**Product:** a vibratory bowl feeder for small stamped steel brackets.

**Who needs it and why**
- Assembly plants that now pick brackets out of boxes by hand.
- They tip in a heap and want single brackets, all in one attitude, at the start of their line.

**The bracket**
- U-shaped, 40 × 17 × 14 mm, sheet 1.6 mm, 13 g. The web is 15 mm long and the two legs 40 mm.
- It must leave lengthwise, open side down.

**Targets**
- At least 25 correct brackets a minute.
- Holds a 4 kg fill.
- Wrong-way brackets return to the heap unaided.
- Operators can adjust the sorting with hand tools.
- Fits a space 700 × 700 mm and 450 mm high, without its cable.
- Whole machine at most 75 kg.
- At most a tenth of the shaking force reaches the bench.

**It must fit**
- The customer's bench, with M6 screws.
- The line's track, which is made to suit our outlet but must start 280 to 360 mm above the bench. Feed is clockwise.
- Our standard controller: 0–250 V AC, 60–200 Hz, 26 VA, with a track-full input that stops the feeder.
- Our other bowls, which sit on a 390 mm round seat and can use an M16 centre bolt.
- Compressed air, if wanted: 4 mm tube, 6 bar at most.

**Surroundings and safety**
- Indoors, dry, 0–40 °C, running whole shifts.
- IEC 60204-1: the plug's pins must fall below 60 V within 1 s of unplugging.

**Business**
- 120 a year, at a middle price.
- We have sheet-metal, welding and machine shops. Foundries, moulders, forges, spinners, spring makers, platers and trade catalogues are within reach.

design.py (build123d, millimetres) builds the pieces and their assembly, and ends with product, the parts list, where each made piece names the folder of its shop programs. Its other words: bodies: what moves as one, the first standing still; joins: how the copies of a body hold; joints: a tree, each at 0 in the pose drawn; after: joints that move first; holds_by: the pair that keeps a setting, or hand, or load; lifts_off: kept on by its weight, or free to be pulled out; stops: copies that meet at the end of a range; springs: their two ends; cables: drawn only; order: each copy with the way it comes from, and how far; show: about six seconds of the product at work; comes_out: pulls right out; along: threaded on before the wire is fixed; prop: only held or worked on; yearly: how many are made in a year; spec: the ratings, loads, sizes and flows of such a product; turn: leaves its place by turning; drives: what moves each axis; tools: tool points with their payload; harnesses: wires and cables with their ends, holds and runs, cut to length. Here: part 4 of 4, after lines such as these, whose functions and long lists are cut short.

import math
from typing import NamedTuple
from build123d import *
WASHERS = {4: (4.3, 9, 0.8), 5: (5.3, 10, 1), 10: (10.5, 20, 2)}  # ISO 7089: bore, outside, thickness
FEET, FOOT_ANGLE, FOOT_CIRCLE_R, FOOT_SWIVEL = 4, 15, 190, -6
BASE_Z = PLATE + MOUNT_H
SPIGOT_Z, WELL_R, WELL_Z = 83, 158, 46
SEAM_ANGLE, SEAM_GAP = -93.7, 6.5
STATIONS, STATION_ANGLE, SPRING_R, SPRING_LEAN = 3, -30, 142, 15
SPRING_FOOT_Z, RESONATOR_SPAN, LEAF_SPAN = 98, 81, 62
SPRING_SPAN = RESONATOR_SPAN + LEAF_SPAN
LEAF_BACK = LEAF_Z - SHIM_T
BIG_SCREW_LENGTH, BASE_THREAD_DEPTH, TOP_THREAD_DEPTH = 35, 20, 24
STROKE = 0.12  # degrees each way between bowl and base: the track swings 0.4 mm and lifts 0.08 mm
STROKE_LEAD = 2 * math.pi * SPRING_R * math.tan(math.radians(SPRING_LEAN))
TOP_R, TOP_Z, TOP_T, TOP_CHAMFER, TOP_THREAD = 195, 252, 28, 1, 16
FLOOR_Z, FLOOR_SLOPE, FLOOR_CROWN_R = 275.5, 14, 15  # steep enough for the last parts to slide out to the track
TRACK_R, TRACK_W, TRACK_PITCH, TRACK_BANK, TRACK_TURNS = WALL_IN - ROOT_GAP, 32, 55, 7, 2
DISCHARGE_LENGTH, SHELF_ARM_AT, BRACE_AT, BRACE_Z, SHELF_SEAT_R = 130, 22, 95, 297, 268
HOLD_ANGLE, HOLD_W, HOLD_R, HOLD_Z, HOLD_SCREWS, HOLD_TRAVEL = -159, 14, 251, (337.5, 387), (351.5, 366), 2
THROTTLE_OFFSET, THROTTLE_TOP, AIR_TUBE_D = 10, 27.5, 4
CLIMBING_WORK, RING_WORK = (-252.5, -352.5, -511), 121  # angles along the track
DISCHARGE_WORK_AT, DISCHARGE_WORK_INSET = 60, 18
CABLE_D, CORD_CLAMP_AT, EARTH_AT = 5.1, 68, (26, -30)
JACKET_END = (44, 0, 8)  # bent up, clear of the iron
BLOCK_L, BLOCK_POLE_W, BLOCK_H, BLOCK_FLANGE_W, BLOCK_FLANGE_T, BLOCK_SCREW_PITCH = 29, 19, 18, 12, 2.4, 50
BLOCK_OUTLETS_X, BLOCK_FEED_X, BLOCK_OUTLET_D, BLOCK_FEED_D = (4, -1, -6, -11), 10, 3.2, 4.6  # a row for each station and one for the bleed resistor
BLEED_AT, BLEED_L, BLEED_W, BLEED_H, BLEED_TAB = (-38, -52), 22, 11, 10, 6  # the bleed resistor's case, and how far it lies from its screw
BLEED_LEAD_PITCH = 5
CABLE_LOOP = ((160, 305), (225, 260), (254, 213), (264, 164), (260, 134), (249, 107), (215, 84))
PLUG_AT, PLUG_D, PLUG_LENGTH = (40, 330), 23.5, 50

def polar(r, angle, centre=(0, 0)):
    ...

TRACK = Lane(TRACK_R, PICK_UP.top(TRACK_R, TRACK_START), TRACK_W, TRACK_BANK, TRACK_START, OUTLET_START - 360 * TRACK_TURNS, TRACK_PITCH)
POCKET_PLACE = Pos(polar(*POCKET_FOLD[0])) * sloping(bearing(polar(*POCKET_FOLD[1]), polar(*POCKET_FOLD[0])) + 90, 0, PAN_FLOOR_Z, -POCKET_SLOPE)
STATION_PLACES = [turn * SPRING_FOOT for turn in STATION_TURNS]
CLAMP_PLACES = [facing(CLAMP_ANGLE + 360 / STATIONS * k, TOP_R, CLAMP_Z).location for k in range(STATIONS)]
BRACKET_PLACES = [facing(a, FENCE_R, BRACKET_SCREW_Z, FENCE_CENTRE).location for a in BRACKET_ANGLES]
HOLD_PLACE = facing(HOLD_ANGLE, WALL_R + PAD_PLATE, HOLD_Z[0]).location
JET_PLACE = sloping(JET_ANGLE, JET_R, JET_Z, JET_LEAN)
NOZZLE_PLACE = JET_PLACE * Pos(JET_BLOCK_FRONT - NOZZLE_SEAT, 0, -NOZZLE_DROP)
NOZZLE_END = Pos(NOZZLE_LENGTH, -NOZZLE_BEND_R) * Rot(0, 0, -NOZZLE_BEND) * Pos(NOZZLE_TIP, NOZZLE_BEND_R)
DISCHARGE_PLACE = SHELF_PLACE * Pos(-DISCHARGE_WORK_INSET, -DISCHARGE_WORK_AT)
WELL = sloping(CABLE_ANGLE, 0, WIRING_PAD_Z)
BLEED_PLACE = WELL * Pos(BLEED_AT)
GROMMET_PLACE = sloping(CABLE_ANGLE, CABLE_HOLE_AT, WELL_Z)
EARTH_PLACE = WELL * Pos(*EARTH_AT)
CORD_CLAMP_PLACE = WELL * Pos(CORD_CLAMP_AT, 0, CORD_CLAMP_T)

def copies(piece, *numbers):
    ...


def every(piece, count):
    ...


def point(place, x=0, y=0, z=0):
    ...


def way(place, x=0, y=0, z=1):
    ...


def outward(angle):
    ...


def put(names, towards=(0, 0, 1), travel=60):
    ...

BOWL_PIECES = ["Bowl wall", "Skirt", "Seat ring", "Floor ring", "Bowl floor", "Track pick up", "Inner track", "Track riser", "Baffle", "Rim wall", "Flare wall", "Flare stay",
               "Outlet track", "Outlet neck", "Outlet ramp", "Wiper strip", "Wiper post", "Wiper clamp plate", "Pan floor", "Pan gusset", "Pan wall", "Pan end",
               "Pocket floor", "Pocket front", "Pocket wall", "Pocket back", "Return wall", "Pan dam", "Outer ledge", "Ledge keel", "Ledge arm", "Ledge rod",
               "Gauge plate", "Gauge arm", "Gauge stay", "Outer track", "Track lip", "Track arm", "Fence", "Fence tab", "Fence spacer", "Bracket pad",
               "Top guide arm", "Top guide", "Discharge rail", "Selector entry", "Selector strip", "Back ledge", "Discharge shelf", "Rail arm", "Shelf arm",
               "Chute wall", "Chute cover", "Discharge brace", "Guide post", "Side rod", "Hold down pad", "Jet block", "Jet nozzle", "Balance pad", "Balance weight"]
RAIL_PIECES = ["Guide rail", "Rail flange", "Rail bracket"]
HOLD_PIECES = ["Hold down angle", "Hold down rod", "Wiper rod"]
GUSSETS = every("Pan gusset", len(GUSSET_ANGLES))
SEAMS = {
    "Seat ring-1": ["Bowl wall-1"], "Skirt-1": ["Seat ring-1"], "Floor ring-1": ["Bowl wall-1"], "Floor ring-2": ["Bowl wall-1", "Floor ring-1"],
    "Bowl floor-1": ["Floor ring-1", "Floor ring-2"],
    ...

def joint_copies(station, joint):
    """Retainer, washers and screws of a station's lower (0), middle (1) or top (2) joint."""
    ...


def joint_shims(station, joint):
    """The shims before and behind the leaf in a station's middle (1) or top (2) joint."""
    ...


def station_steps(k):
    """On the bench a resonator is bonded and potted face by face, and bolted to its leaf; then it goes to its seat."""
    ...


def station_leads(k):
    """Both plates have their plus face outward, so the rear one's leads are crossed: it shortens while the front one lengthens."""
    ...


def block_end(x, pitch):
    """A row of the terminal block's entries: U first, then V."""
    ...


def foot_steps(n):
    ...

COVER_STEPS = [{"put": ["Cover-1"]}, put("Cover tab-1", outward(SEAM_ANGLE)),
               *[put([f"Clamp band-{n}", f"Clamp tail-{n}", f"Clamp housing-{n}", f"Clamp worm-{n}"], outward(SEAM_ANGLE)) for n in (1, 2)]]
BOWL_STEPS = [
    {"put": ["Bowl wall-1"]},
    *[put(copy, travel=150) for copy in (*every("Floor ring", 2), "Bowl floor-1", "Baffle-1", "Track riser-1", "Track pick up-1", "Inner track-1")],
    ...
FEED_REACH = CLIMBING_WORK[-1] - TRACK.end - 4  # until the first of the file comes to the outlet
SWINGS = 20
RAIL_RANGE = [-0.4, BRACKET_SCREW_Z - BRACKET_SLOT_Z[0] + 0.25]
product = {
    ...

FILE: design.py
    "bodies": {
        "base": ["Base-1"],
        "bowl": ["Top plate-1", *[name for k in range(STATIONS) for names in (joint_shims(k, 2), *joint_copies(k, 2)) for name in names],
                 *every("Bowl clamp", STATIONS), *every("Bowl clamp screw", STATIONS), *[f"{name}-1" for name in BOWL_PIECES], *GUSSETS[1:], "Floor ring-2", "Bracket pad-2",
                 *[copy for name in ("Strip screw", "Strip washer", "Strip lock washer", "Strip nut", "Wiper screw", "Fence screw", "Rail washer", "Rail screw",
                                    "Hold down washer", "Hold down screw", "Balance stud", "Balance lock washer", "Balance nut") for copy in every(name, 2)],
                 "Top guide screw-1", "Top guide nut-1", "Throttle stud-1", "Throttle body-1", "Throttle collar-1", *copies("Workpiece", *range(4, 10))],
        "climbing parts": every("Workpiece", 3),
        "sorted part": ["Workpiece-10"],
        "guide rail": [*[f"{name}-1" for name in RAIL_PIECES], "Rail bracket-2"],
        "hold down": [f"{name}-1" for name in HOLD_PIECES],
    },

    "joins": [
        *[[copy, other, "weld"] for copy, others in SEAMS.items() for other in others],
        *[[f"Foot stud-{n + 1}", f"Foot plate-{n + 1}", "weld"] for n in range(FEET)],
        *[[f"{piece}-{n + 1}", seat, "glue"] for n in range(2 * STATIONS)  # rigid epoxy under the ceramics; the potting bonds as it cures
          for piece, seat in (("Piezo insulator", f"Resonator plate-{n // 2 + 1}"), ("Piezo plate", f"Piezo insulator-{n + 1}"), ("Piezo potting", f"Piezo plate-{n + 1}"))],
        *[[name, "Cover-1", "weld"] for name in ("Cover tab-1", *every("Clamp band", 2), *every("Clamp tail", 2))],  # spot welds
        ["Jet nozzle-1", "Jet block-1", "solder"],  # silver brazed by torch
        ["Cable grommet-1", "Base-1", "press"],
        ["Cover-1", "Base-1", "clamp"],
        ["Seam strip-1", "Cover-1", "glue"],
        *[[f"Workpiece-{n}", seat, "rests"]
          for n, seat in enumerate(("Floor ring-2", "Outlet track-1", "Outlet neck-1", "Gauge plate-1", "Pocket floor-1", "Bowl floor-1"), 4)],
        ["Workpiece-4", "Bowl floor-1", "rests"], ["Workpiece-7", "Outer track-1", "rests"],
    ],
    "joints": [
        # The leaning springs guide the bowl on a left-hand screw: it rises as it twists clockwise
        {"name": "stroke", "type": "screw", "on": "base", "moves": "bowl", "at": [0, 0, TOP_Z], "axis": [0, 0, -1], "pitch": -round(STROKE_LEAD),
         "range": [-STROKE, STROKE]},
        {"name": "rail height", "type": "slide", "on": "bowl", "moves": "guide rail", "at": point(BRACKET_PLACES[0]), "axis": [0, 0, 1],
         "range": RAIL_RANGE, "holds_by": ["Rail washer-1", "Rail bracket-1"]},
        {"name": "hold down height", "type": "slide", "on": "bowl", "moves": "hold down", "at": point(HOLD_PLACE), "axis": [0, 0, 1],
         "range": [-HOLD_TRAVEL, HOLD_TRAVEL], "holds_by": ["Hold down washer-1", "Hold down angle-1"]},
        # The strokes carry the file of workpieces up the helical track, and the sorted ones off the discharge rail
        {"name": "feed", "type": "screw", "on": "bowl", "moves": "climbing parts", "at": [0, 0, TRACK.z], "axis": [0, 0, -1], "pitch": -TRACK_PITCH,
         "range": [0, FEED_REACH], "lifts_off": True, "holds_by": "load"},
        {"name": "discharge", "type": "slide", "on": "bowl", "moves": "sorted part", "at": point(DISCHARGE_PLACE), "axis": way(DISCHARGE_PLACE, 0, -1, 0),
         "range": [0, DISCHARGE_LENGTH - DISCHARGE_WORK_AT], "comes_out": True, "holds_by": "load"},
    ],
    "stops": [
        {"joint": "rail height", "at": RAIL_RANGE[0], "between": ["Guide rail-1", "Top guide-1"]},
        {"joint": "rail height", "at": RAIL_RANGE[1], "between": ["Rail bracket-1", "Rail screw-1"]},
        *[{"joint": "hold down height", "at": end, "between": ["Hold down angle-1", "Hold down screw-1"]} for end in (-HOLD_TRAVEL, HOLD_TRAVEL)],
    ],
    "springs": [{"copy": f"Leaf spring-{k + 1}", "from": ["base", point(place, 0, RESONATOR_SPAN, LEAF_BACK / 2)], "to": ["bowl", point(place, 0, SPRING_SPAN, LEAF_BACK / 2)]}
                for k, place in enumerate(STATION_PLACES)],
    # The blocked torque of the six ceramics at 250 V; the springs carry the bowl and its load, and resonance gives the stroke
    "drives": [{"joint": "stroke", "by": ["Piezo plate-1", "Top plate-1"], "rated": 6.5, "peak": 9.2, "speed": 90, "brake": False}],
    "tools": [{"on": "Bowl floor-1", "at": [0, 0, FLOOR_Z + 15], "payload_kg": 5}],
    "order": [
        {"put": ["Base-1"]},
        *[step for n in range(FEET) for step in foot_steps(n + 1)],
        put(every("Foot lock washer", FEET)), put(every("Foot nut", FEET)),
        *[step for k in range(STATIONS) for step in station_steps(k)],
        put("Cable grommet-1"), put("Bleed resistor-1"), put("Bleed washer-1"), put("Bleed screw-1"),
        put(["Terminal block housing-1", "Terminal block bars-1"]), put(every("Terminal fixing washer", 2)), put(every("Terminal fixing screw", 2)),
        put([*every("Lead clip", STATIONS), "Cord clamp-1"]), put("Cord clamp-2"), put([*every("Clip washer", STATIONS), *every("Cord clamp washer", 2), "Earth washer-1"]),
        put("Earth lock washer-1"), put([*every("Clip screw", STATIONS), *every("Cord clamp screw", 2), "Earth screw-1"]), put("Plug-1"),
        {"group": "cover", "steps": COVER_STEPS}, put("@cover", travel=200), put("Seam strip-1", outward(SEAM_ANGLE)),
        {"put": ["Top plate-1"], "turn": {"at": [0, 0, 0], "axis": [0, 0, -1], "angle": 6}, "from": [0, 0, 1], "travel": 60},
        *[put(joint_shims(k, 2), way(place, 0, 1, 0), 40) for k, place in enumerate(STATION_PLACES)],
        *[{"put": names, "path": [way(place, z=-back), [0, 0, 80]]}  # down through the top plate's notch, then onto the leaf
          for k, place in enumerate(STATION_PLACES) for names, back in zip(joint_copies(k, 2), (12, 8, BIG_SCREW_LENGTH + 5))],
        {"group": "bowl", "steps": BOWL_STEPS}, put("@bowl"),
        *[put(f"{name}-{k + 1}", way(place), 40) for k, place in enumerate(CLAMP_PLACES) for name in ("Bowl clamp", "Bowl clamp screw")],
        *[{"put": [f"Workpiece-{k + 1}"], "path": [[0, 0, 20], [*polar(-60, a), 0], [0, 0, 150]]} for k, a in enumerate((*CLIMBING_WORK, RING_WORK))],
        put(copies("Workpiece", 5, 6)), {"put": ["Workpiece-8"], "path": [[0, 0, 1], way(POCKET_PLACE, 30, 0, 0), [0, 0, 150]]},
        put("Workpiece-9", travel=150), put("Workpiece-10", way(DISCHARGE_PLACE, 0, -1, 0), DISCHARGE_LENGTH),
    ],
    "show": [
        {"move": {"rail height": 15, "hold down height": HOLD_TRAVEL}, "seconds": 0.7},
        {"move": {"rail height": 0, "hold down height": 0}, "seconds": 0.7},
        *[{"move": {"stroke": STROKE * (-1) ** k, "feed": FEED_REACH * k / SWINGS, "discharge": (DISCHARGE_LENGTH - DISCHARGE_WORK_AT) * k / SWINGS},
           "seconds": 0.2, "steady": True} for k in range(1, SWINGS + 1)],
    ],
    # Supply: 0 to 250 V AC at the resonance, 81 mA at 120 Hz, from a separate 26 VA controller that has the switch, fuse and track-full input.
    #   Plug, 3 x 0.5 cable, terminal block, two leads to each of the six piezo plates in parallel; the earth core has its own screw in the base.
    #   The 470 kohm bleed resistor across U and V takes 0.13 W; once the plug is out it drains the plates' 432 nF from 354 to 60 V in 0.36 s.
    # Air: 2 bar through a 4 mm tube, not fitted, to the throttle on the jet block.
    "harnesses": [
        *[station_leads(k) for k in range(STATIONS)],
        {"name": "Bleed leads", "after": "Terminal fixing screw-1",
         "ends": {"block": block_end(BLOCK_OUTLETS_X[-1], BLOCK_POLE_W / 2),
                  "resistor": {"on": "Bleed resistor-1", "by": "lead", "at": point(BLEED_PLACE, 0, BLEED_TAB + BLEED_L, BLEED_H / 2),
                               "out": way(WELL, 0, 1, 0), "row": way(WELL, -1, 0, 0), "pitch": BLEED_LEAD_PITCH}},
         "runs": [["block", 65, "resistor"]],
         "wires": [[net, f"block.{n}", f"resistor.{n}", "AWG24 silicone 600 V black", 0.001] for n, net in enumerate("UV", 1)]},
        {"name": "Supply cable", "after": "Terminal fixing screw-1",
         "ends": {"plug": {"on": "Plug-1", "by": "mould", "at": [*PLUG_AT, PLUG_D / 2], "out": [1, 0, 0]},
                  "jacket": {"by": "strip", "at": point(WELL, *JACKET_END), "along": way(WELL, -1, 0, 0)},
                  "block": {**block_end(BLOCK_FEED_X, BLOCK_POLE_W), "fitted_in_place": True},
                  "earth": {"on": "Earth screw-1", "by": "ring M4", "at": point(EARTH_PLACE, z=WASHERS[4][2]), "out": way(WELL, 0, 1, 0), "fitted_in_place": True}},
         "holds": {"clamp": {"by": "Cord clamp-2", "at": point(CORD_CLAMP_PLACE), "along": way(WELL, -1, 0, 0), "after": "Cord clamp screw-2"}},
         "runs": [["plug", 635, *[[*p, CABLE_D / 2] for p in CABLE_LOOP],
                   *[point(GROMMET_PLACE, x, 0, z) for x, z in ((22, 4 - WELL_Z), (0, BASE_Z - WELL_Z), (0, 0), (-20, 20))], "clamp", 24.3, "jacket"],
                  ["jacket", 56, "block"], ["jacket", 70, "earth"]],  # the earth core is the last to come taut
         "cables": [{"kind": "3x0.5 grey cable", "from": "plug", "to": "jacket",
                     "cores": [["U", "1", "1", "brown", 0.17], ["V", "2", "2", "blue", 0.17], ["PE", "3", "3", "green-yellow", 0]]}],
         "wires": [["U", "jacket.1", "block.1", "0.5 mm2 brown", 0.17], ["V", "jacket.2", "block.2", "0.5 mm2 blue", 0.17],
                   ["PE", "jacket.3", "earth.1", "0.5 mm2 green-yellow"]]},
    ],
    "spec": {
        "grams": 65000,
        "volts": 250, "watts": 26,
        "size": [589, None, 407],
        "mates": [["Throttle body-1", "push-in 4", point(JET_PLACE, THROTTLE_OFFSET, 0, THROTTLE_TOP), way(JET_PLACE)], ["Top plate-1", "M16"]],
        "loads": [{"on": "Bowl floor-1", "newtons": 50}],
        "flows": [{"of": "air", "bar": 2, "in": point(JET_PLACE, THROTTLE_OFFSET, 0, THROTTLE_TOP - 3),
                   "out": point(NOZZLE_PLACE * NOZZLE_END, -2), "bore": 1.5}],
    },
}
